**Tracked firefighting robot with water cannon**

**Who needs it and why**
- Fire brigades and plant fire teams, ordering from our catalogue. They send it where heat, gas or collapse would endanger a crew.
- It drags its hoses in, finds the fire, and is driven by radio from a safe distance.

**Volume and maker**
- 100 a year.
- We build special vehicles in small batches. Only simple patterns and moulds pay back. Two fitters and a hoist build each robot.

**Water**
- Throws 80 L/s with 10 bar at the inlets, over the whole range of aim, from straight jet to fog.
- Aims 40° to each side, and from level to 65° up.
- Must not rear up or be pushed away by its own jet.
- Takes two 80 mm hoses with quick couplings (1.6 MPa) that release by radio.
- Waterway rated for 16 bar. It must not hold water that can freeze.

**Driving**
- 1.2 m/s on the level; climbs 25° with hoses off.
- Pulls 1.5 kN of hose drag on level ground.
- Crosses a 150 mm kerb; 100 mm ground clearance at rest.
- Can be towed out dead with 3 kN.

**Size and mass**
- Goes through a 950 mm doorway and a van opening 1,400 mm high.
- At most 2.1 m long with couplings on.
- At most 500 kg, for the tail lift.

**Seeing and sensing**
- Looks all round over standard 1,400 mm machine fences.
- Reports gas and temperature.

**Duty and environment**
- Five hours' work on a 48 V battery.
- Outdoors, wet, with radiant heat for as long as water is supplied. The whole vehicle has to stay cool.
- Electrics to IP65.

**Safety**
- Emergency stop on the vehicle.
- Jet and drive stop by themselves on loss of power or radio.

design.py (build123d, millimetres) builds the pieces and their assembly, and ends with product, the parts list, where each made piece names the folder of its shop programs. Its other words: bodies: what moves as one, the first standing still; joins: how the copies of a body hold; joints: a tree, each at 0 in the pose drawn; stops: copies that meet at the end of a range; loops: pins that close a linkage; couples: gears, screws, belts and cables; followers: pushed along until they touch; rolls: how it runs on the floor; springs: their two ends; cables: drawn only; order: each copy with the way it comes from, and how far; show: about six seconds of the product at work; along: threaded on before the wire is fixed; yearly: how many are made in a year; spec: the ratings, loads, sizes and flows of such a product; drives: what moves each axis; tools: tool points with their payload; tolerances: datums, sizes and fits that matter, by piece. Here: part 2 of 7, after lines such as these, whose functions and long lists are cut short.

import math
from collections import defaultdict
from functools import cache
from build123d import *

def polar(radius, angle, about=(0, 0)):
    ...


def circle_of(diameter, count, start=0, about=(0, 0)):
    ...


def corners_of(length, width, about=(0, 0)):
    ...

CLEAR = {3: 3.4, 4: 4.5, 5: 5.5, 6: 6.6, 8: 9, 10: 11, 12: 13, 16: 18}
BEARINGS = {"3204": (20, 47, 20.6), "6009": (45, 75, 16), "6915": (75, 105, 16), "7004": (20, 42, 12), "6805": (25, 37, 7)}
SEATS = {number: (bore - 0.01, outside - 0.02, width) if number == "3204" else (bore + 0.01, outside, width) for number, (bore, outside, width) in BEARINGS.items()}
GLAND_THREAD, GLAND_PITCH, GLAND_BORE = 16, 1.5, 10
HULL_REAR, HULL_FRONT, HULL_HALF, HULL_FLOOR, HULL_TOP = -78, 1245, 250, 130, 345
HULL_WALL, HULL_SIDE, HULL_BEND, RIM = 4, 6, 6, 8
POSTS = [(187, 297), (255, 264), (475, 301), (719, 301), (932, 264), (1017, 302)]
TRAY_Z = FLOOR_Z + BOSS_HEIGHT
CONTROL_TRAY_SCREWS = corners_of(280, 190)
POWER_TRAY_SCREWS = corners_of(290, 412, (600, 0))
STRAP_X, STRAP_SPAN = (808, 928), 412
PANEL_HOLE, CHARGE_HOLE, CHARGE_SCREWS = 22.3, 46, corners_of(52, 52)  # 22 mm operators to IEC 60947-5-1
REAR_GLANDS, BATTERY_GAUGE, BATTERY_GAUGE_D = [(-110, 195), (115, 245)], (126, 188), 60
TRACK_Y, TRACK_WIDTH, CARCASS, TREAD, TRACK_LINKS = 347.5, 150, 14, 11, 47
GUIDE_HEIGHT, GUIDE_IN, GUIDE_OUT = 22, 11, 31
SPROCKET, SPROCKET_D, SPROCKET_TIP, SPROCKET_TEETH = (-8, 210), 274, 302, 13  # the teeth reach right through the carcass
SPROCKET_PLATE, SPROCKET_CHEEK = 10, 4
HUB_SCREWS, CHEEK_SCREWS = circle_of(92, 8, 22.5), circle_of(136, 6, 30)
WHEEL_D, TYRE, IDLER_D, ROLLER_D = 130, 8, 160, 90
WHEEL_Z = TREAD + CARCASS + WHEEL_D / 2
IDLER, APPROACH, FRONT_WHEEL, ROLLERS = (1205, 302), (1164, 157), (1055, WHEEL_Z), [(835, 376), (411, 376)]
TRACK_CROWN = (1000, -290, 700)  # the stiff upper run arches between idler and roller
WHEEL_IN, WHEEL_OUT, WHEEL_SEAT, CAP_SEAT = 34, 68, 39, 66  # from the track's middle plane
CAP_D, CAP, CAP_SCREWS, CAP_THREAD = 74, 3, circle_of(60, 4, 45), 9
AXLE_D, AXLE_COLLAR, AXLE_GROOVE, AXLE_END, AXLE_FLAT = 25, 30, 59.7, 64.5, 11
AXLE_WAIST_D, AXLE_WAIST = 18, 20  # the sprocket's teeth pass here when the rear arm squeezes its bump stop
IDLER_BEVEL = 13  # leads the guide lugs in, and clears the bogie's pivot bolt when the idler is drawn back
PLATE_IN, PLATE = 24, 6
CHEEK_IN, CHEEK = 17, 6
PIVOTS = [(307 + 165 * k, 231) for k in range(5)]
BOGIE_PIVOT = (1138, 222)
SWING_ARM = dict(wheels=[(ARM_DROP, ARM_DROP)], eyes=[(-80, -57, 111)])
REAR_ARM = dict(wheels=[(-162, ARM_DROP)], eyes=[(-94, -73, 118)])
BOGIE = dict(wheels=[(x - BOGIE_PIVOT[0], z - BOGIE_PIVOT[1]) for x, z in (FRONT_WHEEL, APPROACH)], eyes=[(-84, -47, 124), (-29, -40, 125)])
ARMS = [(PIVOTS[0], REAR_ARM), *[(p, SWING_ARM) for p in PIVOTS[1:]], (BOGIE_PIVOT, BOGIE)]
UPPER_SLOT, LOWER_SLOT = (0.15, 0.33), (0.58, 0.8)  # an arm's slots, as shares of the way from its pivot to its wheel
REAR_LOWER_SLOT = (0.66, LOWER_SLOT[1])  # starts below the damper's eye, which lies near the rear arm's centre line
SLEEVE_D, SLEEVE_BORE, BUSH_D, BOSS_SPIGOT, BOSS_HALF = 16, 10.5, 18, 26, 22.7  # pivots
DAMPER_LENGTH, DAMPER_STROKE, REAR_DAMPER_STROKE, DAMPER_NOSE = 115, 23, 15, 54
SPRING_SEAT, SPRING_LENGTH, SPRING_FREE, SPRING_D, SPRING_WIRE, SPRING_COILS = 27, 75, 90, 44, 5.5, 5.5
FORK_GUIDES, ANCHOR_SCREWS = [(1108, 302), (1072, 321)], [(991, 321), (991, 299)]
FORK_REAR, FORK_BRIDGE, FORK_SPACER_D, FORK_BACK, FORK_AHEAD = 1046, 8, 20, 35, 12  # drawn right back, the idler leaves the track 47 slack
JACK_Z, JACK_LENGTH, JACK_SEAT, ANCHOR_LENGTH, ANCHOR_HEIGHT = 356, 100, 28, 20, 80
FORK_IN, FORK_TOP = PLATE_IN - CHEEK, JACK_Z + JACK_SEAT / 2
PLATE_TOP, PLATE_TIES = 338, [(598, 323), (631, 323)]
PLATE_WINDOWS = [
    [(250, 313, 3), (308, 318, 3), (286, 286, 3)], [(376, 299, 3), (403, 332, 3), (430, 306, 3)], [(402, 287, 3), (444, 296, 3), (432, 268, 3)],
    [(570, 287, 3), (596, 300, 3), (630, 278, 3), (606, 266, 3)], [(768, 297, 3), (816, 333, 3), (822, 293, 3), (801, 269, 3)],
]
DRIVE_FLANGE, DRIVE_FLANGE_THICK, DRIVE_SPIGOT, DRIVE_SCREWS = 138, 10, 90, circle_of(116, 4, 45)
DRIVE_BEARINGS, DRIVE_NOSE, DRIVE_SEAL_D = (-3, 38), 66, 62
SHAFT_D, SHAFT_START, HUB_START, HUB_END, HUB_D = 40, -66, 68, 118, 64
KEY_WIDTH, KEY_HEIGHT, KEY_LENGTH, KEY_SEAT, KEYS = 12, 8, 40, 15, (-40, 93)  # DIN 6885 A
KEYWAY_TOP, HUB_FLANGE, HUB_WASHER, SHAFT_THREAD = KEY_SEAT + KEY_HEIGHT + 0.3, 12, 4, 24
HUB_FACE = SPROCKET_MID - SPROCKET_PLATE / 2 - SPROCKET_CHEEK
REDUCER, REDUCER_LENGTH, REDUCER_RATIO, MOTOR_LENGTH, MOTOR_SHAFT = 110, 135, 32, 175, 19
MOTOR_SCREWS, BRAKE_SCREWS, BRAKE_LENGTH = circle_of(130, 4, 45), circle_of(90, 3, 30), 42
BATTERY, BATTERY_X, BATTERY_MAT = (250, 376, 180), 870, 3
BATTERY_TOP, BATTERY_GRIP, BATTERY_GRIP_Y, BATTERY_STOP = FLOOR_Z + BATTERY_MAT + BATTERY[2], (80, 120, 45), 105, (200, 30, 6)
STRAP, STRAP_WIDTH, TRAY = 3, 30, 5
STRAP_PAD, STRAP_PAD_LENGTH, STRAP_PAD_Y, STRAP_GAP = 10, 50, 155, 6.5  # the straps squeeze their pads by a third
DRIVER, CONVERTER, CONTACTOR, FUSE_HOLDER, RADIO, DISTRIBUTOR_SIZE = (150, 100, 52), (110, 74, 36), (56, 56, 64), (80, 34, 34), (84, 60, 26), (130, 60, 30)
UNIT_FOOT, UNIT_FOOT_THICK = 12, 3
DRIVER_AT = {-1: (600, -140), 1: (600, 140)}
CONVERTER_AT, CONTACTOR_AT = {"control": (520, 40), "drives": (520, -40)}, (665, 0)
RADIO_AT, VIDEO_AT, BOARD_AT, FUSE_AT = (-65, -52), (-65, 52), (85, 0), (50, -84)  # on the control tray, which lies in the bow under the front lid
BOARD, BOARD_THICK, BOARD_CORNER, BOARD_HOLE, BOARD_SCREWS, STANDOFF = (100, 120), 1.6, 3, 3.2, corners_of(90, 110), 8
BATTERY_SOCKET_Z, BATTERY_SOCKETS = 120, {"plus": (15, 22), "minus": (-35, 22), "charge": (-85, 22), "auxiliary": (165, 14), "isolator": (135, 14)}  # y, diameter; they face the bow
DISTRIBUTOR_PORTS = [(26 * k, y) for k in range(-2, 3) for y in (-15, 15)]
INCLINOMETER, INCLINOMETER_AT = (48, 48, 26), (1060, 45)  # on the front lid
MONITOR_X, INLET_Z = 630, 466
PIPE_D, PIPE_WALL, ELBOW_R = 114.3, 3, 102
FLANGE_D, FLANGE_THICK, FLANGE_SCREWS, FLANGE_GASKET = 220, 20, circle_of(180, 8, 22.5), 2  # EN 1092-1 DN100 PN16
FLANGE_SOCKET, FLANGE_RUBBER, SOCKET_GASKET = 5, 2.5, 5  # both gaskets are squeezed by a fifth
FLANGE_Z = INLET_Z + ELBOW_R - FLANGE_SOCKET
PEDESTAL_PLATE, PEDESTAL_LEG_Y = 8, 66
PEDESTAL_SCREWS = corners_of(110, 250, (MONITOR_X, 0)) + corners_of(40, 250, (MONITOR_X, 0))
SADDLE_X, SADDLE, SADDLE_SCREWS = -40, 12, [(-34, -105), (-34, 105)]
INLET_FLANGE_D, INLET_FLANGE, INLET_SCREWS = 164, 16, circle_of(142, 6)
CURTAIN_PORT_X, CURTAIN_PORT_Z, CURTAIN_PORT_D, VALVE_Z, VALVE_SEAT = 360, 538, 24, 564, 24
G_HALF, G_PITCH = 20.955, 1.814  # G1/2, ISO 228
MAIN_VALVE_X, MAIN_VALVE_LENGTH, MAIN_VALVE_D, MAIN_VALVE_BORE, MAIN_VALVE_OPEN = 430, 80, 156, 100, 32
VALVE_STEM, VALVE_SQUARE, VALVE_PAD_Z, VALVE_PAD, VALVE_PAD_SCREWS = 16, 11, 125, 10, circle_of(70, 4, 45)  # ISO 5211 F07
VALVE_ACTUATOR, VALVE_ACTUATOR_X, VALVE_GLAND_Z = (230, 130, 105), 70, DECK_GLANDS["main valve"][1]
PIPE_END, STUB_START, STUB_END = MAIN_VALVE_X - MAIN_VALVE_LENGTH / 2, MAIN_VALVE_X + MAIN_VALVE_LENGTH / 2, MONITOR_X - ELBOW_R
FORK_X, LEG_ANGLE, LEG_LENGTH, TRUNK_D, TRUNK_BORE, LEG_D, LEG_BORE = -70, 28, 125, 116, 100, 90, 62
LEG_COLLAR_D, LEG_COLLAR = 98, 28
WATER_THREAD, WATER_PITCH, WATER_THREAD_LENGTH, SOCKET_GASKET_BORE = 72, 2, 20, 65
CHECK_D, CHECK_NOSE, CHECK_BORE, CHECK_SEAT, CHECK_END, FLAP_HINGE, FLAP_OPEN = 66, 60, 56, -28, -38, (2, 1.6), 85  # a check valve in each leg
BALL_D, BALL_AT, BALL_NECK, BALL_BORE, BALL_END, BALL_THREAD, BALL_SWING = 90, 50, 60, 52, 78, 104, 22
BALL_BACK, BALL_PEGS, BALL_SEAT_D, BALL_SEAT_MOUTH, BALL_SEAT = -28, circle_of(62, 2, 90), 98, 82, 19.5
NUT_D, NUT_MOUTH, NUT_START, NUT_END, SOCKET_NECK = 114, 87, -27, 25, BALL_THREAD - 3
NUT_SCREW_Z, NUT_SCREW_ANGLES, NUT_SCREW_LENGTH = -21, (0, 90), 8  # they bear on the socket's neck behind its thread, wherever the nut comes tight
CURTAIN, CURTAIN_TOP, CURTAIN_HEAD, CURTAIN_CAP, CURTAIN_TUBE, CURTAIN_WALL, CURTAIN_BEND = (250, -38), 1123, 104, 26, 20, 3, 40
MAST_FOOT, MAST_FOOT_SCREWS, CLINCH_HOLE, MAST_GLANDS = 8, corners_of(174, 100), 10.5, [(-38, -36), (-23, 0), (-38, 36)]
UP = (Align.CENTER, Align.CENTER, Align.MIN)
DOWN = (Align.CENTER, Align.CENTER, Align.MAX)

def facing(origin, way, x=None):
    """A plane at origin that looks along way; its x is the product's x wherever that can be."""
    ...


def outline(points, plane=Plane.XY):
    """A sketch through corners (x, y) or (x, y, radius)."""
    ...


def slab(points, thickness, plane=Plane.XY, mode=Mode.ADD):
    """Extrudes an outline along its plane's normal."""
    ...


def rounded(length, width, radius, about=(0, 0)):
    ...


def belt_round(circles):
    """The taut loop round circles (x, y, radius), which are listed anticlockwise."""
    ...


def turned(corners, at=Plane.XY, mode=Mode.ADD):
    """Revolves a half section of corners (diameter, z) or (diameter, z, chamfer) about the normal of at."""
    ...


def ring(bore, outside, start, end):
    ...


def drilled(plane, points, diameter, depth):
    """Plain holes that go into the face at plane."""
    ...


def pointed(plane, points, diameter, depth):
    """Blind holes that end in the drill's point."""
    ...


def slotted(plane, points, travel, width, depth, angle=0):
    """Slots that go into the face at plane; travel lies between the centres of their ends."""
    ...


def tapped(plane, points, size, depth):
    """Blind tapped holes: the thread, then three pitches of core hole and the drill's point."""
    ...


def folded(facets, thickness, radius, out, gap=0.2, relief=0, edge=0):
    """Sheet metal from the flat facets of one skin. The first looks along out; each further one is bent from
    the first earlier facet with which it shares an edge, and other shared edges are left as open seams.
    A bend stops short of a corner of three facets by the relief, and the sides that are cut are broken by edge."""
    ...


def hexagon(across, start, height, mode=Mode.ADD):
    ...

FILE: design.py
@cache
def make_towing_eye():
    with BuildPart() as eye:
        turned([(0, -20.5), (12, -20.5, 1), (12, 0), (30, 0), (30, 4), (22, 10), (0, 10)])
        with Locations((0, 0, 26)):
            Torus(21, 6, rotation=(90, 0, 0))
        Box(60, 60, 4, align=DOWN, mode=Mode.SUBTRACT)
        Cylinder(6, 4, align=DOWN)
    return eye.part


# ---------------------------------------------------------------- tracks and wheels


def track_line(offset):
    """The track's running face, or a line that lies so far outside it."""
    rear_wheel = (PIVOTS[0][0] + REAR_ARM["wheels"][0][0], WHEEL_Z)
    circles = [(*SPROCKET, SPROCKET_D / 2), (*rear_wheel, WHEEL_D / 2), (*FRONT_WHEEL, WHEEL_D / 2), (*APPROACH, ROLLER_D / 2), (*IDLER, IDLER_D / 2), TRACK_CROWN]
    return belt_round([(x, z, r + offset) for x, z, r in circles + [(*p, ROLLER_D / 2) for p in ROLLERS]])


def track_links(phase):
    """A place at each link of the cord line, x along it and y inward; phase 0 lies on the sprocket's rearmost tooth."""
    cord = track_line(CARCASS / 2)
    start = cord.param_at_point((SPROCKET[0] - (SPROCKET_D + CARCASS) / 2, SPROCKET[1]))
    spots = [(start + (k + phase) / TRACK_LINKS) % 1 for k in range(TRACK_LINKS)]
    return [Plane(cord @ f, cord % f, (0, 0, 1)).location for f in spots]


@cache
def make_rubber_track():
    half, edge = CARCASS / 2, TRACK_WIDTH / 2
    with BuildPart() as guides:
        slab([(-14, half - 2), (14, half - 2), (6, half + GUIDE_HEIGHT), (-6, half + GUIDE_HEIGHT)], 2 * GUIDE_OUT, Plane.XY.offset(-GUIDE_OUT))
        Box(40, 80, 2 * GUIDE_IN, mode=Mode.SUBTRACT)
    with BuildPart() as cleat:
        slab([(-15, 3 - half), (15, 3 - half), (7, -half - TREAD), (-7, -half - TREAD)], TRACK_WIDTH - 2, Plane.XY.offset(1 - edge))
    with BuildPart() as pads:
        slab([(-12, 3 - half), (12, 3 - half), (7, 3 - half - TREAD), (-7, 3 - half - TREAD)], 96, Plane.XY.offset(-48))
        Box(40, 80, 32, mode=Mode.SUBTRACT)
    with BuildPart() as track:
        extrude(Face(track_line(CARCASS), [track_line(0)]), amount=edge, both=True)
        with Locations(*track_links(0.5)):
            add([*guides.solids(), cleat.solid()])
        with Locations(*track_links(0)):
            add(pads.solids())
            Box(32, 2 * CARCASS, SPROCKET_PLATE + 3, mode=Mode.SUBTRACT)  # sprocket holes
        split(bisect_by=Plane.XZ, keep=Keep.BOTTOM)  # the cleats flatten on the floor
    return track.part


def wheel_disc(diameter, edge, dish, bevel=None):
    """One of the two discs that straddle the guide lugs, bored for a double-row 3204 bearing, which takes their side thrust."""
    seat = SEATS["3204"][1]
    face = [(diameter, WHEEL_OUT, edge), (dish + 4, WHEEL_OUT), (dish, CAP_SEAT)]
    turned([(41, WHEEL_IN), (diameter, WHEEL_IN, bevel or edge), *face, (seat, CAP_SEAT, 0.8), (seat, WHEEL_SEAT), (41, WHEEL_SEAT)])
    tapped(Plane.XY.offset(CAP_SEAT), CAP_SCREWS, 4, CAP_THREAD)


@cache
def make_road_wheel():
    with BuildPart() as wheel:
        wheel_disc(WHEEL_D - 2 * TYRE, 1, 98)
    return wheel.part


@cache
def make_idler_wheel():
    with BuildPart() as wheel:
        wheel_disc(IDLER_D, 3, 136, IDLER_BEVEL)
    return wheel.part


@cache
def make_roller_wheel():
    with BuildPart() as wheel:
        wheel_disc(ROLLER_D, 2, 77)
    return wheel.part


@cache
def make_tyre():
    with BuildPart() as tyre:
        turned(ring(WHEEL_D - 2 * TYRE, WHEEL_D, WHEEL_IN + 1, WHEEL_OUT - 1))
        fillet(tyre.edges().filter_by(GeomType.CIRCLE).group_by(SortBy.RADIUS)[-1], 3)
    return tyre.part


@cache
def make_wheel_cap():
    spigot, depth = BEARINGS["3204"][1] - 0.2, WHEEL_SEAT + BEARINGS["3204"][2] + 0.15 - CAP_SEAT
    with BuildPart() as cap:
        turned([(0, 0), (41, 0), (41, depth), (spigot, depth, 0.5), (spigot, 0), (CAP_D, 0), (CAP_D, CAP, 1), (0, CAP)])
        drilled(Plane.XY.offset(CAP), CAP_SCREWS, CLEAR[4], CAP)
    return cap.part


def axle_bar(between):
    """A dead axle: a collar between two plates, then a shoulder, bearing seat and DIN 471 groove on each side."""
    seat = SEATS["3204"][0]
    groove = [(seat, AXLE_GROOVE), (19, AXLE_GROOVE), (19, AXLE_GROOVE + 1.3), (seat, AXLE_GROOVE + 1.3)]
    half = [(AXLE_COLLAR, between), (AXLE_D, between), (AXLE_D, WHEEL_SEAT, 0.5), (seat, WHEEL_SEAT), *groove, (seat, AXLE_END, 1), (0, AXLE_END)]
    turned([(c[0], -c[1], *c[2:]) for c in half[::-1]] + half)


@cache
def make_wheel_axle():
    with BuildPart() as axle:
        axle_bar(CHEEK_IN)
        turned(ring(AXLE_WAIST_D, AXLE_COLLAR, -AXLE_WAIST / 2, AXLE_WAIST / 2), mode=Mode.SUBTRACT)
    return axle.part


@cache
def make_idler_axle():
    with BuildPart() as axle:
        axle_bar(FORK_IN)
    return axle.part


@cache
def make_roller_axle():
    with BuildPart() as axle:
        axle_bar(PLATE_IN)
        with Locations((0, AXLE_FLAT + 5)):
            Box(AXLE_COLLAR, 10, 2 * WHEEL_OUT, mode=Mode.SUBTRACT)  # keys it in the side plates
    return axle.part


# ---------------------------------------------------------------- suspension

UPPER_EYES = [polar(DAMPER_LENGTH, slope, (pivot[0] + x, pivot[1] + z)) for pivot, arm in ARMS for x, z, slope in arm["eyes"]]


@cache
def make_side_plate():
    lower = [c for x, z in PIVOTS for c in ((x - 48, z - 5, 20), (x - 14, z - 22, 20), (x + 14, z - 22, 20), (x + 40, z - 5, 20))]
    nose = [(1095, 226, 20), (1125, 204, 15), (1158, 204, 15), (1158, 262, 15), (1125, PLATE_TOP, 15)]
    ears = [c for x, z in ROLLERS for c in ((x + 50, PLATE_TOP, 15), (x + 14, z + 20, 12), (x - 14, z + 20, 12), (x - 50, PLATE_TOP, 15))]
    with BuildPart() as plate:
        slab([(126, 280, 20), (136, 226, 20), *lower, *nose, *ears, (230, PLATE_TOP, 80), (170, 320, 80)], PLATE)
        for window in PLATE_WINDOWS:
            slab(window, PLATE, mode=Mode.SUBTRACT)
        face = Plane.XY.offset(PLATE)
        drilled(face, [*PIVOTS, BOGIE_PIVOT, *POSTS], CLEAR[10], PLATE)
        slotted(face, [(x + (FORK_AHEAD - FORK_BACK) / 2, z) for x, z in FORK_GUIDES], FORK_AHEAD + FORK_BACK, CLEAR[10], PLATE)
        drilled(face, UPPER_EYES + PLATE_TIES, 8.3, PLATE)
        drilled(face, ANCHOR_SCREWS, CLEAR[6], PLATE)
        with BuildSketch() as keyed:
            with Locations(*ROLLERS):
                Circle(AXLE_D / 2 + 0.125)
                with Locations((0, AXLE_FLAT + 5.1)):
                    Rectangle(AXLE_D, 10, mode=Mode.SUBTRACT)
        extrude(keyed.sketch, amount=PLATE, dir=(0, 0, 1), mode=Mode.SUBTRACT)
    return plate.part


def arm_holes(arm):
    face = Plane.XY.offset(CHEEK)
    drilled(face, [(0, 0)], BOSS_SPIGOT + 0.25, CHEEK)
    drilled(face, arm["wheels"], AXLE_D + 0.25, CHEEK)
    drilled(face, [eye[:2] for eye in arm["eyes"]], 8.3, CHEEK)


def arm_cheek(arm, lobe, lower_slot):
    (x, z), eye = arm["wheels"][0], arm["eyes"][0][:2]
    extrude(Face(belt_round([(0, 0, 20), (*eye, lobe), (x, z, 22)])), amount=CHEEK)
    for start, end in (UPPER_SLOT, lower_slot):
        extrude(Face(belt_round([(x * start, z * start, 6), (x * end, z * end, 6)])), amount=CHEEK, mode=Mode.SUBTRACT)
    arm_holes(arm)


@cache
def make_swing_arm_cheek():
    with BuildPart() as cheek:
        arm_cheek(SWING_ARM, 12, LOWER_SLOT)
    return cheek.part


@cache
def make_rear_arm_cheek():
    with BuildPart() as cheek:
        arm_cheek(REAR_ARM, 16, REAR_LOWER_SLOT)
    return cheek.part


@cache
def make_bogie_cheek():
    (wheel, approach), (rear, front) = BOGIE["wheels"], [eye[:2] for eye in BOGIE["eyes"]]
    with BuildPart() as cheek:
        extrude(Face(belt_round([(*front, 10), (*rear, 10), (*wheel, 22), (*approach, 20)])), amount=CHEEK)
        extrude(Face(belt_round([(0, 0, 19), (front[0] + 12, front[1] - 8, 10), (*approach, 19)])), amount=CHEEK)
        drilled(Plane.XY.offset(CHEEK), [((rear[0] + front[0]) / 2 - 2, front[1] + 10)], 40, CHEEK)  # room for the front spring
        slab([(-74, -66, 5), (-22, -64, 5), (-72, -106, 5)], CHEEK, mode=Mode.SUBTRACT)
        arm_holes(BOGIE)
    return cheek.part


@cache
def make_pivot_boss():
    half = [(AXLE_COLLAR, CHEEK_IN), (BOSS_SPIGOT, CHEEK_IN), (BOSS_SPIGOT, BOSS_HALF, 0.5), (BUSH_D, BOSS_HALF, 0.5)]
    with BuildPart() as boss:
        turned([(c[0], -c[1], *c[2:]) for c in half[::-1]] + half)
    return boss.part


@cache
def make_pivot_bush():
    with BuildPart() as bush:
        turned([(SLEEVE_D, -11), (BUSH_D, -11, 0.4), (BUSH_D, 0), (24, 0), (24, 1), (SLEEVE_D, 1)])
    return bush.part


@cache
def make_plate_sleeve():
    """Clamped between the side plates: a spacer, and the journal of an arm."""
    outside = SLEEVE_D - 0.08
    with BuildPart() as sleeve:
        turned([(SLEEVE_BORE, -PLATE_IN), (outside, -PLATE_IN, 0.4), (outside, PLATE_IN, 0.4), (SLEEVE_BORE, PLATE_IN)])
    return sleeve.part


def damper_eye(z, width):
    with Locations(Location((0, 0, z), (90, 0, 0))):
        Cylinder(9, 20)
        Cylinder(6.5, width - 0.4)
        Cylinder(4.05, width, mode=Mode.SUBTRACT)


@cache
def make_damper_body():
    top = SPRING_SEAT + SPRING_LENGTH
    with BuildPart() as body:
        bore = [(0, top - 6), (20.1, top - 6), (20.1, DAMPER_NOSE + 6), (10.1, DAMPER_NOSE + 6), (10.1, DAMPER_NOSE)]
        turned([*bore, (27, DAMPER_NOSE, 1), (27, top), (SPRING_D, top), (SPRING_D, top + 3), (14, top + 3), (14, top + 8), (0, top + 8)])
        damper_eye(DAMPER_LENGTH, 2 * PLATE_IN)
    return body.part


@cache
def make_damper_eye():
    with BuildPart() as eye:
        turned([(0, 5), (15, 5), (15, SPRING_SEAT - 3), (SPRING_D - 2, SPRING_SEAT - 3), (SPRING_D - 2, SPRING_SEAT), (10, SPRING_SEAT), (10, 10), (0, 10)])
        damper_eye(0, 2 * CHEEK_IN)
    return eye.part


def damper_rod(stroke):
    """Threaded end, polyurethane bump stop, rod and piston."""
    buffer, piston = DAMPER_NOSE - stroke, DAMPER_NOSE + 6
    turned([(0, 12), (10, 12), (10, SPRING_SEAT), (25, SPRING_SEAT), (25, buffer), (10, buffer), (10, piston), (20, piston), (20, piston + 10), (0, piston + 10)])


@cache
def make_damper_rod():
    with BuildPart() as rod:
        damper_rod(DAMPER_STROKE)
    return rod.part


@cache
def make_rear_damper_rod():
    with BuildPart() as rod:
        damper_rod(REAR_DAMPER_STROKE)
    return rod.part


@cache
def make_suspension_spring():
    with BuildPart() as spring:
        turned(ring(SPRING_D - 2 * SPRING_WIRE, SPRING_D, 0, SPRING_LENGTH))
    return spring.part


@cache
def make_fork_cheek():
    (x, z), rear = IDLER, FORK_REAR - 4
    with BuildPart() as cheek:
        slab([(rear, 330, 3), (1085, 286, 10), (x + 24, z - 24, 20), (x + 24, z + 24, 20), (1095, PLATE_TOP, 10), (rear + 20, FORK_TOP, 3), (rear, FORK_TOP, 3)], CHEEK)
        drilled(Plane.XY.offset(CHEEK), FORK_GUIDES, CLEAR[10], CHEEK)
        drilled(Plane.XY.offset(CHEEK), [IDLER], AXLE_D + 0.25, CHEEK)
    return cheek.part


@cache
def make_fork_spacer():
    with BuildPart() as spacer:
        turned(ring(CLEAR[10], FORK_SPACER_D, -FORK_IN, FORK_IN))
    return spacer.part


@cache
def make_fork_bridge():
    with BuildPart() as bridge:
        slab(corners_of(2 * FORK_IN, JACK_SEAT), FORK_BRIDGE)
    return bridge.part


@cache
def make_tension_block():
    """Carries the jack screw along x; z runs across the track."""
    screws = [(0, z - JACK_Z) for _, z in ANCHOR_SCREWS]
    with BuildPart() as block:
        with Locations((0, (JACK_SEAT - ANCHOR_HEIGHT) / 2)):
            Box(ANCHOR_LENGTH, ANCHOR_HEIGHT, 2 * PLATE_IN)
        drilled(Plane.YZ.offset(ANCHOR_LENGTH / 2), [(0, 0)], 12, ANCHOR_LENGTH)
        tapped(Plane.XY.offset(PLATE_IN), screws, 6, 12)
        tapped(facing((0, 0, -PLATE_IN), (0, 0, -1), (-1, 0, 0)), screws, 6, 12)
    return block.part


# ---------------------------------------------------------------- track drives


def sprocket_openings(thickness):
    with BuildSketch() as slots:
        for k in range(4):
            SlotArc(Edge.make_three_point_arc(*(polar(98, 90 * k + a) for a in (-21, 0, 21))), 36)
        Circle(HUB_D / 2 + 0.15)
    extrude(slots.sketch, amount=thickness, dir=(0, 0, 1), mode=Mode.SUBTRACT)
    drilled(Plane.XY.offset(thickness), HUB_SCREWS, CLEAR[8], thickness)
    drilled(Plane.XY.offset(thickness), CHEEK_SCREWS, CLEAR[6], thickness)


@cache
def make_sprocket():
    root = SPROCKET_D / 2
    with BuildPart() as sprocket:
        with BuildSketch():
            Circle(root)
            with PolarLocations(0, SPROCKET_TEETH, 180):
                add(outline([(root - 4, -16), (SPROCKET_TIP / 2, -8, 4), (SPROCKET_TIP / 2, 8, 4), (root - 4, 16)]))
        extrude(amount=SPROCKET_PLATE)
        sprocket_openings(SPROCKET_PLATE)
    return sprocket.part


@cache
def make_sprocket_cheek():
    with BuildPart() as cheek:
        Cylinder(SPROCKET_D / 2, SPROCKET_CHEEK, align=UP)
        sprocket_openings(SPROCKET_CHEEK)
    return cheek.part


def keyway(start, end):
    with Locations((0, 0, start)):
        Box(KEYWAY_TOP, KEY_WIDTH, end - start, align=(Align.MIN, Align.CENTER, Align.MIN), mode=Mode.SUBTRACT)


@cache
def make_sprocket_hub():
    back = HUB_FACE - HUB_FLANGE
    with BuildPart() as hub:
        flange = [(HUB_D, back), (112, back, 1), (112, HUB_FACE, 0.5), (HUB_D, HUB_FACE)]
        turned([(SHAFT_D, HUB_START, 0.8), (HUB_D, HUB_START, 1), *flange, (HUB_D, HUB_END, 1), (SHAFT_D, HUB_END, 0.8)])
        keyway(HUB_START, HUB_END)
        drilled(Plane.XY.offset(HUB_FACE), HUB_SCREWS, 8, HUB_FLANGE)
    return hub.part


@cache
def make_hub_washer():
    with BuildPart() as washer:
        turned(ring(CLEAR[12], 54, 0, HUB_WASHER))
    return washer.part


@cache
def make_drive_shaft():
    seat, _, width = SEATS["6009"]
    inner, outer = DRIVE_BEARINGS
    with BuildPart() as shaft:
        middle = [(seat, inner - 1, 1), (seat, inner + width), (52, inner + width), (52, outer), (seat, outer), (seat, HUB_START, 0.8)]
        turned([(0, SHAFT_START), (SHAFT_D - 0.04, SHAFT_START, 1), (SHAFT_D - 0.04, inner - 1), *middle,
                (SHAFT_D - 0.04, HUB_START), (SHAFT_D - 0.04, HUB_END - 1, 1), (0, HUB_END - 1)])
        with BuildSketch(Plane.YZ.offset(KEY_SEAT)):
            with Locations(*[(0, z) for z in KEYS]):
                SlotOverall(KEY_LENGTH, KEY_WIDTH, rotation=90)
        extrude(amount=KEY_HEIGHT, mode=Mode.SUBTRACT)
        tapped(Plane.XY.offset(HUB_END - 1), [(0, 0)], 12, SHAFT_THREAD)
    return shaft.part


@cache
def make_drive_key():
    with BuildPart() as key:
        with BuildSketch():
            SlotOverall(KEY_LENGTH, KEY_WIDTH)
        extrude(amount=KEY_HEIGHT)
    return key.part


@cache
def make_drive_housing():
    _, seat, width = SEATS["6009"]
    inner, outer = DRIVE_BEARINGS
    groove = [(seat, inner - 0.1), (78, inner - 0.1), (78, inner - 2.75), (seat, inner - 2.75)]  # DIN 472
    flange = [(DRIVE_SPIGOT, 0), (DRIVE_FLANGE, 0, 0.5), (DRIVE_FLANGE, DRIVE_FLANGE_THICK, 1), (DRIVE_SPIGOT, DRIVE_FLANGE_THICK, 2)]
    with BuildPart() as housing:
        turned([(seat, -10, 1), (DRIVE_SPIGOT, -10, 1), *flange, (DRIVE_SPIGOT, DRIVE_NOSE, 3), (DRIVE_SEAL_D, DRIVE_NOSE, 0.8), (DRIVE_SEAL_D, outer + width), (seat, outer + width), *groove])
        drilled(Plane.XY.offset(DRIVE_FLANGE_THICK), DRIVE_SCREWS, CLEAR[10], DRIVE_FLANGE_THICK)
    return housing.part


@cache
def make_shaft_seal():
    with BuildPart() as seal:
        turned([(47, 0), (62, 0), (62, 8, 0.5), (58, 8), (58, 2), (50, 2), (49, 7), (45, 7), (45, 5)])
    return seal.part


MOTOR_FACE = Plane((REDUCER_LENGTH, 0, -HULL_SIDE - REDUCER / 2), (0, 0, -1), (1, 0, 0))  # its x points inboard


@cache
def make_reducer_case():
    with BuildPart() as case:
        slab(rounded(REDUCER, REDUCER, 8), -REDUCER, Plane.XY.offset(-HULL_SIDE))
        turned(ring(0, REDUCER - 6, REDUCER / 2 - REDUCER_LENGTH, -18), MOTOR_FACE)
        slab(rounded(REDUCER - 2, REDUCER - 2, 6), -18, MOTOR_FACE)
        turned([(0, -HULL_SIDE), (DRIVE_SPIGOT + 0.05, -HULL_SIDE), (DRIVE_SPIGOT + 0.05, -13), (54.2, -13), (54.2, -21.8), (60.2, -21.8), (60.2, -102), (0, -102)], mode=Mode.SUBTRACT)
        turned([(0, 0), (95.05, 0), (95.05, -4), (32.2, -4), (32.2, -11.8), (40.2, -11.8), (40.2, -90.2), (16.2, -90.2), (16.2, -111), (0, -111)], MOTOR_FACE, Mode.SUBTRACT)
        drilled(Plane.XY.offset(-HULL_SIDE), DRIVE_SCREWS, 10, 20)
        drilled(MOTOR_FACE, MOTOR_SCREWS, 8, 18)
    return case.part


@cache
def make_reducer_output():
    with BuildPart() as output:
        mesh = [(60, -69.2), (50, -69.2), (50, -52.8), (60, -52.8)]
        turned([(0, -101.8), (60, -101.8), *mesh, (60, -22), (54, -22), (54, -14), (SHAFT_D, -14, 1), (SHAFT_D, SHAFT_START - 2), (0, SHAFT_START - 2)])
        keyway(SHAFT_START - 2, -14)
    return output.part


@cache
def make_reducer_input():
    with BuildPart() as pinion:
        turned([(0, -109.7), (16, -109.7), (16, -90), (40, -90), (40, -12), (32, -12), (32, -6), (MOTOR_SHAFT, -6), (MOTOR_SHAFT, -42), (0, -42)], MOTOR_FACE)
        slab(corners_of(12.4, 6, (6.2, 0)), -42, MOTOR_FACE, Mode.SUBTRACT)
    return pinion.part


@cache
def make_traction_motor_stator():
    with BuildPart() as stator:
        slab(rounded(REDUCER - 2, REDUCER - 2, 6), 12)
        turned([(0, -3), (95, -3), (95, 0), (106, 0), (106, MOTOR_LENGTH, 2), (0, MOTOR_LENGTH)])
        with Locations((55, 0, 135)):
            Box(20, 44, 56)  # terminal box
        turned([(0, -3), (25.1, -3), (25.1, 20), (63, 20), (63, 150), (25.1, 150), (25.1, MOTOR_LENGTH), (0, MOTOR_LENGTH)], mode=Mode.SUBTRACT)
        drilled(Plane.XY.offset(12), MOTOR_SCREWS, CLEAR[8], 12)
        drilled(Plane.XY.offset(MOTOR_LENGTH), BRAKE_SCREWS, 5, 12)
    return stator.part


@cache
def make_traction_motor_rotor():
    end = MOTOR_LENGTH + 30
    with BuildPart() as rotor:
        turned([(0, -40), (MOTOR_SHAFT, -40, 1), (MOTOR_SHAFT, -3), (25, -3), (25, 20.2), (62, 20.2), (62, 149.8), (25, 149.8),
                (25, MOTOR_LENGTH), (MOTOR_SHAFT, MOTOR_LENGTH), (MOTOR_SHAFT, end, 1), (0, end)])
        with Locations((9, 0, -22), (9, 0, MOTOR_LENGTH + 14)):
            Box(6, 6, 26)  # keys
    return rotor.part


@cache
def make_brake_body():
    with BuildPart() as brake:
        turned([(40, 0), (102, 0), (102, BRAKE_LENGTH, 1), (40, BRAKE_LENGTH), (40, 14.2), (78, 14.2), (78, 5.8), (40, 5.8)])
        drilled(Plane.XY.offset(BRAKE_LENGTH), BRAKE_SCREWS, CLEAR[5], BRAKE_LENGTH)
    return brake.part


@cache
def make_brake_disc():
    with BuildPart() as disc:
        turned([(MOTOR_SHAFT, 0.5), (34, 0.5), (34, 6), (76, 6), (76, 14), (34, 14), (34, 24), (MOTOR_SHAFT, 24)])
        slab(corners_of(12.4, 6, (6.2, 0)), 24, mode=Mode.SUBTRACT)
    return disc.part


# ---------------------------------------------------------------- electrics in the hull

POWER_UNITS = [("Traction driver", DRIVER, DRIVER_AT[-1]), ("Traction driver", DRIVER, DRIVER_AT[1]), ("Main contactor", CONTACTOR, CONTACTOR_AT),
               *[("Voltage converter", CONVERTER, spot) for spot in CONVERTER_AT.values()]]
CONTROL_UNITS = [("Command radio", RADIO, RADIO_AT), ("Video transmitter", RADIO, VIDEO_AT), ("Main fuse", FUSE_HOLDER, FUSE_AT)]


def foot_holes(size, about=(0, 0)):
    return corners_of(size[0] + UNIT_FOOT, size[1] - 16, about)


def footed_case(size, sockets=()):
    """A unit's case on its foot plate; sockets are (end, y, z, diameter) of its keyed plugs and terminals."""
    length, width, height = size
    slab(rounded(length + 2 * UNIT_FOOT, width, 3), UNIT_FOOT_THICK)
    slab(rounded(length, width - 1, 4), height)
    drilled(Plane.XY.offset(UNIT_FOOT_THICK), foot_holes(size), CLEAR[4], UNIT_FOOT_THICK)
    for end, y, z, diameter in sockets:
        turned([(0, -1), (diameter, -1), (diameter, 10, 1), (0, 10)], facing((end * length / 2, y, z), (end, 0, 0)))


def cooling_slots(size, count):
    with Locations((0, 0, size[2])), GridLocations(0, 10, 1, count):
        Box(size[0], 5, 14, mode=Mode.SUBTRACT)


@cache
def make_traction_driver():
    with BuildPart() as driver:
        footed_case(DRIVER, [(1, -20, 26, 18), (1, 20, 26, 18), (-1, 0, 26, 22), (-1, -26, 26, 14), (-1, 26, 26, 14)])
        cooling_slots(DRIVER, 9)
    return driver.part


@cache
def make_voltage_converter():
    with BuildPart() as converter:
        footed_case(CONVERTER, [(1, 0, 17, 14), (-1, 0, 17, 14)])
        cooling_slots(CONVERTER, 6)
    return converter.part


@cache
def make_main_contactor():
    with BuildPart() as contactor:
        footed_case(CONTACTOR, [(-1, 0, 50, 12)])
        with Locations((0, -14, CONTACTOR[2]), (0, 14, CONTACTOR[2])):
            Cylinder(11, 10, align=UP)
    return contactor.part


@cache
def make_main_fuse():
    with BuildPart() as fuse:
        footed_case(FUSE_HOLDER)
        with Locations((-26, 0, FUSE_HOLDER[2]), (26, 0, FUSE_HOLDER[2])):
            Cylinder(11, 10, align=UP)
    return fuse.part


@cache
def make_command_radio():
    with BuildPart() as radio:
        footed_case(RADIO, [(1, 0, 15, 12), (-1, 0, 15, 8)])
    return radio.part


@cache
def make_video_transmitter():
    with BuildPart() as radio:
        footed_case(RADIO, [(1, 0, 12, 12), (-1, -8, 12, 8), (-1, 8, 12, 8)])
        cooling_slots(RADIO, 5)
    return radio.part


@cache
def make_deck_distributor():
    with BuildPart() as box:
        footed_case(DISTRIBUTOR_SIZE)
        with Locations((0, 0, DISTRIBUTOR_SIZE[2])), Locations(*DISTRIBUTOR_PORTS):
            Cylinder(7, 14, align=UP)
    return box.part


@cache
def make_inclinometer():
    with BuildPart() as sensor:
        footed_case(INCLINOMETER, [(-1, 0, 14, 12)])
    return sensor.part


@cache
def make_battery():
    length, width, height = BATTERY
    with BuildPart() as battery:
        Box(length, width, height, align=UP)
        fillet(battery.edges(), 5)
        for y in (-BATTERY_GRIP_Y, BATTERY_GRIP_Y):  # two sunk handles
            slab(rounded(*BATTERY_GRIP[:2], 10, (0, y)), -BATTERY_GRIP[2], Plane.XY.offset(height), Mode.SUBTRACT)
            with Locations((0, y, height - 9)):
                Cylinder(7, BATTERY_GRIP[1], rotation=(90, 0, 0))
        for y, diameter in BATTERY_SOCKETS.values():
            turned([(0, -1), (diameter, -1), (diameter, 10, 1), (0, 10)], facing((length / 2, y, BATTERY_SOCKET_Z), (1, 0, 0)))
    return battery.part


@cache
def make_battery_mat():
    with BuildPart() as mat:
        slab(rounded(*BATTERY[:2], 8), BATTERY_MAT)
    return mat.part


@cache
def make_battery_strap():
    top, half, foot = BATTERY_TOP + STRAP_GAP + STRAP - TRAY_Z, BATTERY[1] / 2 + STRAP + 0.5, STRAP_SPAN / 2 + 10
    line = [(-foot, STRAP), (-half, STRAP), (-half, top), (half, top), (half, STRAP), (foot, STRAP)]
    strips = [[(-STRAP_WIDTH / 2, *a), (STRAP_WIDTH / 2, *a), (STRAP_WIDTH / 2, *b), (-STRAP_WIDTH / 2, *b)] for a, b in zip(line, line[1:])]
    with BuildPart() as strap:
        folded(strips, STRAP, STRAP, out=(0, 0, 1))
        drilled(Plane.XY.offset(STRAP), [(0, -STRAP_SPAN / 2), (0, STRAP_SPAN / 2)], 7.5, STRAP)
    return strap.part


@cache
def make_strap_pad():
    with BuildPart() as pad:
        slab(rounded(STRAP_WIDTH, STRAP_PAD_LENGTH, 3), STRAP_PAD)
    return pad.part


@cache
def make_battery_stop():
    length, height, thickness = BATTERY_STOP
    with BuildPart() as stop:
        slab([(-length / 2, 0), (length / 2, 0), (length / 2, height, 8), (-length / 2, height, 8)], thickness)
    return stop.part


def tray_plate(screws, units):
    (x0, y0), _, (x1, y1), _ = screws
    slab(rounded(x1 - x0 + 22, y1 - y0 + 20, 8, ((x0 + x1) / 2, 0)), TRAY)
    drilled(Plane.XY.offset(TRAY), screws, 7.5, TRAY)
    drilled(Plane.XY.offset(TRAY), [p for _, size, spot in units for p in foot_holes(size, spot)], 4, TRAY)


@cache
def make_power_tray():
    with BuildPart() as tray:
        tray_plate(POWER_TRAY_SCREWS, POWER_UNITS)
        slab(rounded(BATTERY[0] + 30, BATTERY[1] + 12, 6, (BATTERY_X, 0)), TRAY, mode=Mode.SUBTRACT)
    return tray.part


@cache
def make_control_tray():
    with BuildPart() as tray:
        tray_plate(CONTROL_TRAY_SCREWS, CONTROL_UNITS)
        drilled(Plane((*BOARD_AT, TRAY)), BOARD_SCREWS, 3, TRAY)
    return tray.part


@cache
def make_controller_board():
    with BuildPart() as board:
        slab(rounded(*BOARD, BOARD_CORNER), BOARD_THICK)
        drilled(Plane.XY.offset(BOARD_THICK), BOARD_SCREWS, BOARD_HOLE, BOARD_THICK)
    return board.part

@cache
def make_clinch_nut():
    with BuildPart() as nut:
        turned([(8, -2), (CLINCH_HOLE, -2), (CLINCH_HOLE, 0), (13, 0), (13, 6, 0.5), (8, 6)])
    return nut.part


@cache
def make_board_standoff():
    with BuildPart() as standoff:
        hexagon(5.5, 0, STANDOFF)
        Cylinder(1.5, 5, align=DOWN)
        drilled(Plane.XY.offset(STANDOFF), [(0, 0)], 3, 6)
    return standoff.part


def panel_operator(collar):
    """The collar, threaded neck and contact block of a 22 mm operator."""
    turned([(0, -44), (19, -44), (19, -16), (22, -16), (22, 0), (29.5, 0), (29.5, collar, 1), (0, collar)])


@cache
def make_emergency_stop_button():
    with BuildPart() as button:
        panel_operator(11)
        turned([(0, 11), (18, 11), (18, 20), (40, 22), (40, 36, 5), (0, 39)])
    return button.part


@cache
def make_power_button():
    with BuildPart() as button:
        panel_operator(10)
        Cylinder(11, 13, align=UP)
    return button.part


@cache
def make_battery_gauge():
    with BuildPart() as gauge:
        turned([(0, -8), (GLAND_THREAD, -8), (GLAND_THREAD, 0), (BATTERY_GAUGE_D, 0), (BATTERY_GAUGE_D, 14, 3), (44, 14), (42, 12), (0, 12)])
    return gauge.part


@cache
def make_charging_socket():
    with BuildPart() as socket:
        slab(rounded(64, 64, 6), 4)
        turned([(0, -30), (CHARGE_HOLE - 1, -30), (CHARGE_HOLE - 1, 0), (52, 0), (52, 22), (60, 22), (60, 44, 3), (8, 44), (8, 49), (0, 49)])
        drilled(Plane.XY.offset(4), CHARGE_SCREWS, CLEAR[4], 4)
    return socket.part


# ---------------------------------------------------------------- pipework

BRANCH_FACE = SADDLE_X - FLANGE_GASKET - FORK_X
LEGS = {side: Plane((0, 0, 0), (0, 0, 1), (*polar(1, 180 - side * LEG_ANGLE), 0)) for side in (-1, 1)}
PIPE_PORTS = [facing((CURTAIN_PORT_X, 0, 0), way).offset(PIPE_D / 2) for way in ((0, 0, 1), (0, 1, 0), (0, 0, -1))]  # curtain, transmitter, drain
STUB_PORT = facing(((STUB_START + STUB_END) / 2, 0, -PIPE_D / 2), (0, 0, -1))
CURTAIN_RUN, CURTAIN_END = math.dist(CURTAIN, (CURTAIN_PORT_X, 0)), CURTAIN_TOP - CURTAIN_HEAD + CURTAIN_TUBE - VALVE_Z


def pipe_bend(start, toward, radius, angle, diameter, mode=Mode.ADD):
    """A round bend that leaves the plane start along its normal and turns toward a direction in it."""
    side = Vector(toward)
    revolve(Face(Wire.make_circle(diameter / 2, start)), Axis(start.origin + side * radius, start.z_dir.cross(side)), angle, mode=mode)


def water_socket(face):
    """The female M72 x 2 that joins the waterway's pieces, with its relief."""
    deep, relief = WATER_THREAD_LENGTH, WATER_THREAD + 0.6
    turned([(0, 0), (WATER_THREAD, 0), (WATER_THREAD, 1 - deep), (relief, 1 - deep), (relief, -deep - 4), (0, -deep - 4)], face, Mode.SUBTRACT)


def valve_socket(face):
    water_socket(face)
    drilled(face, [(0, 0)], CHECK_D, -CHECK_END)


def water_spigot(shoulder, way):
    """Corners of the male M72 x 2, from its shoulder to its end."""
    relief = WATER_THREAD - 3
    return [(relief, shoulder), (relief, shoulder + 4 * way), (WATER_THREAD, shoulder + 4 * way), (WATER_THREAD, shoulder + WATER_THREAD_LENGTH * way, 1.3)]


@cache
def make_main_pipe():
    with BuildPart() as pipe:
        turned(ring(PIPE_D - 2 * PIPE_WALL, PIPE_D, SADDLE_X + SADDLE, PIPE_END), Plane.YZ)
        for port in PIPE_PORTS:
            drilled(port, [(0, 0)], CURTAIN_PORT_D, 12)
    return pipe.part


@cache
def make_pipe_stub():
    with BuildPart() as stub:
        turned(ring(PIPE_D - 2 * PIPE_WALL, PIPE_D, STUB_START, STUB_END), Plane.YZ)
        drilled(STUB_PORT, [(0, 0)], CURTAIN_PORT_D, 12)
    return stub.part


@cache
def make_main_valve():
    """The water runs along x and the stem along z. Tie bolts hold the lined middle between the two weld ends."""
    end, ties = MAIN_VALVE_LENGTH / 2, circle_of(MAIN_VALVE_D - 16, 6)
    half = [(MAIN_VALVE_BORE, 16), (PIPE_D - 2 * PIPE_WALL, end), (PIPE_D, end), (PIPE_D, 28), (MAIN_VALVE_D, 28, 1), (MAIN_VALVE_D, 16), (128, 16)]
    with BuildPart() as valve:
        turned(half + [(c[0], -c[1], *c[2:]) for c in half[::-1]], Plane.YZ)
        turned([(0, 56), (30, 56), (30, VALVE_PAD_Z - VALVE_PAD), (90, VALVE_PAD_Z - VALVE_PAD), (90, VALVE_PAD_Z), (0, VALVE_PAD_Z)])
        for y, z in ties:
            turned([(0, -34), (13, -34), (13, -27), (8, -27), (8, 27), (13, 27), (13, 34), (0, 34)], facing((0, y, z), (1, 0, 0)))
        drilled(Plane.XY.offset(VALVE_PAD_Z), [(0, 0)], VALVE_STEM + 0.06, VALVE_PAD_Z + 58.05)
        drilled(Plane.XY.offset(VALVE_PAD_Z), VALVE_PAD_SCREWS, CLEAR[8], VALVE_PAD)
    return valve.part


@cache
def make_main_valve_disc():
    with BuildPart() as disc:
        Box(8, MAIN_VALVE_D, MAIN_VALVE_D)
        Cylinder(11, MAIN_VALVE_D)
        Sphere(MAIN_VALVE_BORE / 2 - 0.03, mode=Mode.INTERSECT)
        turned(ring(0, VALVE_STEM, -58, VALVE_PAD_Z))
        slab(corners_of(VALVE_SQUARE, VALVE_SQUARE), 16, Plane.XY.offset(VALVE_PAD_Z))
    return disc.part


@cache
def make_valve_actuator():
    (length, width, height), pad = VALVE_ACTUATOR, Plane.XY.offset(VALVE_PAD_Z)
    with BuildPart() as actuator:
        slab(rounded(length, width, 16, (VALVE_ACTUATOR_X, 0)), height, pad)
        turned([(0, -1), (18, -1), (18, 20, 3), (0, 20)], facing((VALVE_ACTUATOR_X + length / 2, 0, VALVE_GLAND_Z), (1, 0, 0)))
        turned([(0, 0), (26.1, 0), (26.1, 20), (36.1, 20), (36.1, 50), (0, 50)], pad, Mode.SUBTRACT)
        drilled(pad.offset(14), VALVE_PAD_SCREWS, 8, 14)
    return actuator.part


@cache
def make_valve_actuator_output():
    pad = Plane.XY.offset(VALVE_PAD_Z)
    with BuildPart() as output:
        turned([(0, 1), (26, 1), (26, 20.1), (36, 20.1), (36, 49.9), (0, 49.9)], pad)
        slab(corners_of(VALVE_SQUARE + 0.06, VALVE_SQUARE + 0.06), 18, pad, Mode.SUBTRACT)
    return output.part


@cache
def make_drain_valve():
    with BuildPart() as valve:
        turned([(0, -12), (G_HALF, -12, 1), (G_HALF, 0), (22, 0), (22, 22, 2), (0, 22)])
        hexagon(27, 0, 10)
        for start, end, bore in ((-12, 4, 13), (12, 22, 9)):
            turned(ring(0, bore, start, end), mode=Mode.SUBTRACT)
    return valve.part


@cache
def make_pipe_elbow():
    with BuildPart() as elbow:
        pipe_bend(Plane.YZ, (0, 0, 1), ELBOW_R, 90, PIPE_D)
        pipe_bend(Plane.YZ, (0, 0, 1), ELBOW_R, 90, PIPE_D - 2 * PIPE_WALL, Mode.SUBTRACT)
    return elbow.part


@cache
def make_monitor_flange():
    bore, socket = PIPE_D - 2 * PIPE_WALL, PIPE_D + 1.2
    with BuildPart() as flange:
        turned([(socket, 0), (FLANGE_D, 0, 1), (FLANGE_D, FLANGE_THICK, 1), (bore, FLANGE_THICK), (bore, FLANGE_SOCKET), (socket, FLANGE_SOCKET)])
        drilled(Plane.XY.offset(FLANGE_THICK), FLANGE_SCREWS, 16, FLANGE_THICK)
    return flange.part


@cache
def make_monitor_gasket():
    with BuildPart() as gasket:
        turned(ring(110, FLANGE_D - 2, 0, FLANGE_RUBBER))
        drilled(Plane.XY.offset(FLANGE_RUBBER), FLANGE_SCREWS, CLEAR[16], FLANGE_RUBBER)
    return gasket.part


@cache
def make_inlet_gasket():
    with BuildPart() as gasket:
        turned(ring(TRUNK_BORE + 8, INLET_FLANGE_D - 2, 0, FLANGE_RUBBER))
        drilled(Plane.XY.offset(FLANGE_RUBBER), INLET_SCREWS, CLEAR[8], FLANGE_RUBBER)
    return gasket.part


@cache
def make_socket_gasket():
    """Lies in the relief of a water socket, so that the thread and its lock screw stay dry."""
    with BuildPart() as gasket:
        turned(ring(SOCKET_GASKET_BORE, WATER_THREAD + 0.4, 0, SOCKET_GASKET))
    return gasket.part


@cache
def make_pedestal_foot():
    with BuildPart() as foot:
        slab(rounded(136, 280, 10, (MONITOR_X, 0)), PEDESTAL_PLATE)
        slab(rounded(80, 90, 15, (MONITOR_X, 0)), PEDESTAL_PLATE, mode=Mode.SUBTRACT)
        drilled(Plane.XY.offset(PEDESTAL_PLATE), PEDESTAL_SCREWS, 10, PEDESTAL_PLATE)
    return foot.part


@cache
def make_pedestal_leg():
    height = FLANGE_Z - HULL_TOP - PEDESTAL_PLATE
    with BuildPart() as leg:
        slab(corners_of(124, height, (0, height / 2)), PEDESTAL_PLATE)
        slab(rounded(44, height - 70, 20, (0, height / 2)), PEDESTAL_PLATE, mode=Mode.SUBTRACT)
    return leg.part


@cache
def make_pipe_saddle():
    foot, half = HULL_TOP + PEDESTAL_PLATE - INLET_Z, INLET_FLANGE_D / 2
    with BuildPart() as saddle:
        slab([(-half, foot), (half, foot), (half, half, half - 1), (-half, half, half - 1)], SADDLE)
        drilled(Plane.XY.offset(SADDLE), [(0, 0)], PIPE_D - 2 * PIPE_WALL, SADDLE)
        drilled(Plane.XY.offset(SADDLE), INLET_SCREWS, CLEAR[8], SADDLE)
    return saddle.part


@cache
def make_saddle_foot():
    with BuildPart() as foot:
        slab(rounded(44, 240, 8, (SADDLE_SCREWS[0][0], 0)), PEDESTAL_PLATE)
        drilled(Plane.XY.offset(PEDESTAL_PLATE), SADDLE_SCREWS, 10, PEDESTAL_PLATE)
    return foot.part


@cache
def make_curtain_socket():
    top = CURTAIN_PORT_Z - INLET_Z - PIPE_D / 2
    with BuildPart() as socket:
        turned([(G_HALF, 0), (32, 0), (32, top, 1), (G_HALF, top)])
    return socket.part


def branch_body():
    back = BRANCH_FACE - INLET_FLANGE
    flange = [(TRUNK_D, back - 3, 3), (INLET_FLANGE_D, back, 2), (INLET_FLANGE_D, BRANCH_FACE), (0, BRANCH_FACE)]
    turned([(0, -52), (60, -50), (TRUNK_D, -34, 8), *flange], Plane.YZ)
    for leg in LEGS.values():
        collar = [(LEG_D, LEG_LENGTH - LEG_COLLAR - 3), (LEG_COLLAR_D, LEG_LENGTH - LEG_COLLAR), (LEG_COLLAR_D, LEG_LENGTH)]
        turned([(0, 4), (LEG_D - 12, 4), (LEG_D, 34), *collar, (0, LEG_LENGTH)], leg)


def branch_waterway(mode, beyond=0):
    turned([(0, -40), (50, -38), (TRUNK_BORE, -24, 6), (TRUNK_BORE, BRANCH_FACE + beyond), (0, BRANCH_FACE + 1.05 * beyond)], Plane.YZ, mode)
    for leg in LEGS.values():
        turned(ring(0, LEG_BORE, 6, LEG_LENGTH + beyond), leg, mode)


@cache
def make_inlet_branch():
    with BuildPart() as branch:
        branch_body()
        branch_waterway(Mode.SUBTRACT)
        for leg in LEGS.values():
            valve_socket(leg.offset(LEG_LENGTH))
        drilled(Plane.YZ.offset(BRANCH_FACE), INLET_SCREWS, 8, INLET_FLANGE + 3)
    return branch.part


@cache
def make_check_valve():
    """Its nose bears on the swivel socket; the squeezed gasket fills three quarters of the room round it."""
    nose, rim = -WATER_THREAD_LENGTH, -WATER_THREAD_LENGTH - 4
    with BuildPart() as valve:
        outside = [(CHECK_NOSE, nose), (CHECK_NOSE, rim), (CHECK_D - 0.1, rim), (CHECK_D - 0.1, CHECK_END, 0.5)]
        turned([(CHECK_BORE, nose), *outside, (CHECK_BORE + 5, CHECK_END), (CHECK_BORE + 5, CHECK_SEAT), (CHECK_BORE, CHECK_SEAT)])
        slab(corners_of(CHECK_BORE + 2, 7), 4, Plane.XY.offset(CHECK_SEAT))
        drilled(Plane.YZ.offset(CHECK_D / 2), [(way * FLAP_HINGE[0], CHECK_SEAT - FLAP_HINGE[1]) for way in (-1, 1)], 3.1, CHECK_D)
    return valve.part


@cache
def make_check_valve_flap():
    with BuildPart() as flap:
        turned(ring(0, CHECK_BORE + 4, 0, FLAP_HINGE[1]), Plane((0, -FLAP_HINGE[0], 0)))
        split(bisect_by=Plane.XZ, keep=Keep.BOTTOM)
        Cylinder(1.5, CHECK_D - 1, rotation=(0, 90, 0))
    return flap.part


@cache
def make_swivel_socket():
    with BuildPart() as socket:
        neck = [(86, 0, 1), (86, 10), (SOCKET_NECK, 22), (SOCKET_NECK, BALL_AT - 18), (BALL_THREAD, BALL_AT - 18), (BALL_THREAD, BALL_AT, 1.3)]
        seal = [(BALL_D + 4.8, BALL_AT), (BALL_D + 4.8, BALL_AT - 4), (CHECK_BORE, BALL_AT - 4)]
        turned([(CHECK_BORE, -WATER_THREAD_LENGTH), *water_spigot(0, -1)[::-1], *neck, *seal])
        with Locations((0, 0, BALL_AT)):
            Sphere(BALL_D / 2 + 0.1, mode=Mode.SUBTRACT)
    return socket.part


@cache
def make_swivel_nut():
    with BuildPart() as nut:
        inside = [(NUT_MOUTH, BALL_SEAT), (BALL_SEAT_D, BALL_SEAT), (BALL_SEAT_D, 0), (BALL_THREAD + 0.6, 0), (BALL_THREAD + 0.6, -4), (BALL_THREAD, -4)]
        turned([(BALL_THREAD, NUT_START), (NUT_D, NUT_START, 1), (NUT_D, 13), (102, NUT_END), (NUT_MOUTH, NUT_END), *inside])
        for angle in NUT_SCREW_ANGLES:
            drilled(wall_of(NUT_D, angle), [(0, NUT_SCREW_Z)], 5, 8)
    return nut.part


@cache
def make_ball_seat():
    """Takes the water's thrust on the ball, 5 MPa at 10 bar, and slides too well to wedge."""
    with BuildPart() as seat:
        turned([(BALL_SEAT_MOUTH, 0), (BALL_SEAT_D - 0.1, 0), (BALL_SEAT_D - 0.1, BALL_SEAT, 0.5), (BALL_SEAT_MOUTH, BALL_SEAT)])
        Sphere(BALL_D / 2 + 0.1, mode=Mode.SUBTRACT)
    return seat.part


@cache
def make_swivel_ball():
    with BuildPart() as ball:
        Sphere(BALL_D / 2)
        relief = [(BALL_NECK, BALL_END - 22), (BALL_NECK - 2.2, BALL_END - 22), (BALL_NECK - 2.2, BALL_END - 18), (BALL_NECK, BALL_END - 18)]
        turned([(0, 0), (BALL_NECK, 0), *relief, (BALL_NECK, BALL_END, 1), (0, BALL_END)])
        split(bisect_by=Plane.XY.offset(BALL_BACK))
        Hole(BALL_BORE / 2)
        pointed(facing((0, 0, BALL_BACK), (0, 0, -1)), BALL_PEGS, 5, 6)  # a pin spanner holds it here while the coupling is pulled tight
    return ball.part


@cache
def make_coupling_gasket():
    with BuildPart() as gasket:
        turned(ring(BALL_BORE, BALL_NECK - 0.4, 0, FLANGE_RUBBER))
    return gasket.part


@cache
def make_hose_coupling():
    seat = BALL_END + FLANGE_GASKET
    with BuildPart() as coupling:
        ribs = [(78, 58, 3), (78, 72), (94, 74), (94, 84), (82, 86), (82, 96), (96, 100), (96, 118), (108, 120), (108, 190, 4)]
        turned([(BALL_NECK, 58), *ribs, (84, 190), (84, 130), (BALL_BORE, 100), (BALL_BORE, seat), (BALL_NECK, seat)])
        with Locations((55, 0, 150), (-55, 0, 150)):
            Box(14, 26, 56)  # release pawls
        for way in (-1, 1):
            turned([(0, 40), (18, 40), (18, 53, 2), (0, 53)], facing((0, 0, 79), (way, 0, 0)))
    return coupling.part


@cache
def make_hose_tail():
    with BuildPart() as tail:
        turned([(72, 132), (84, 132, 2), (84, 192), (98, 192), (98, 222), (104, 222), (104, 228), (88, 230), (88, 300, 2), (72, 300)])
    return tail.part


@cache
def make_coupling_bumper():
    with BuildPart() as bumper:
        turned([(98, 195), (118, 195, 4), (118, 222, 4), (98, 222)])
    return bumper.part


@cache
def make_pressure_transmitter():
    with BuildPart() as sensor:
        turned([(0, -12), (G_HALF, -12, 1), (G_HALF, 0), (24, 0), (24, 56, 2), (12, 56), (12, 68), (0, 68)])
        hexagon(27, 0, 10)
    return sensor.part


@cache
def make_curtain_valve():
    rise = VALVE_Z - CURTAIN_PORT_Z
    with BuildPart() as valve:
        turned([(0, -12), (G_HALF, -12, 1), (G_HALF, 0), (34, 0), (34, rise + 16, 3), (0, rise + 16)])
        outlet = Plane((0, 0, rise), (0, 1, 0), (1, 0, 0))
        turned([(0, -66), (36, -66, 2), (36, -22), (20, -22), (20, 0), (30, 0), (30, 44, 2), (0, 44)], outlet)
        turned([(0, -7), (14, -7), (14, VALVE_SEAT), (CURTAIN_TUBE, VALVE_SEAT), (CURTAIN_TUBE, 44), (0, 44)], outlet, Mode.SUBTRACT)
        turned(ring(0, 13, -12, rise), mode=Mode.SUBTRACT)
    return valve.part
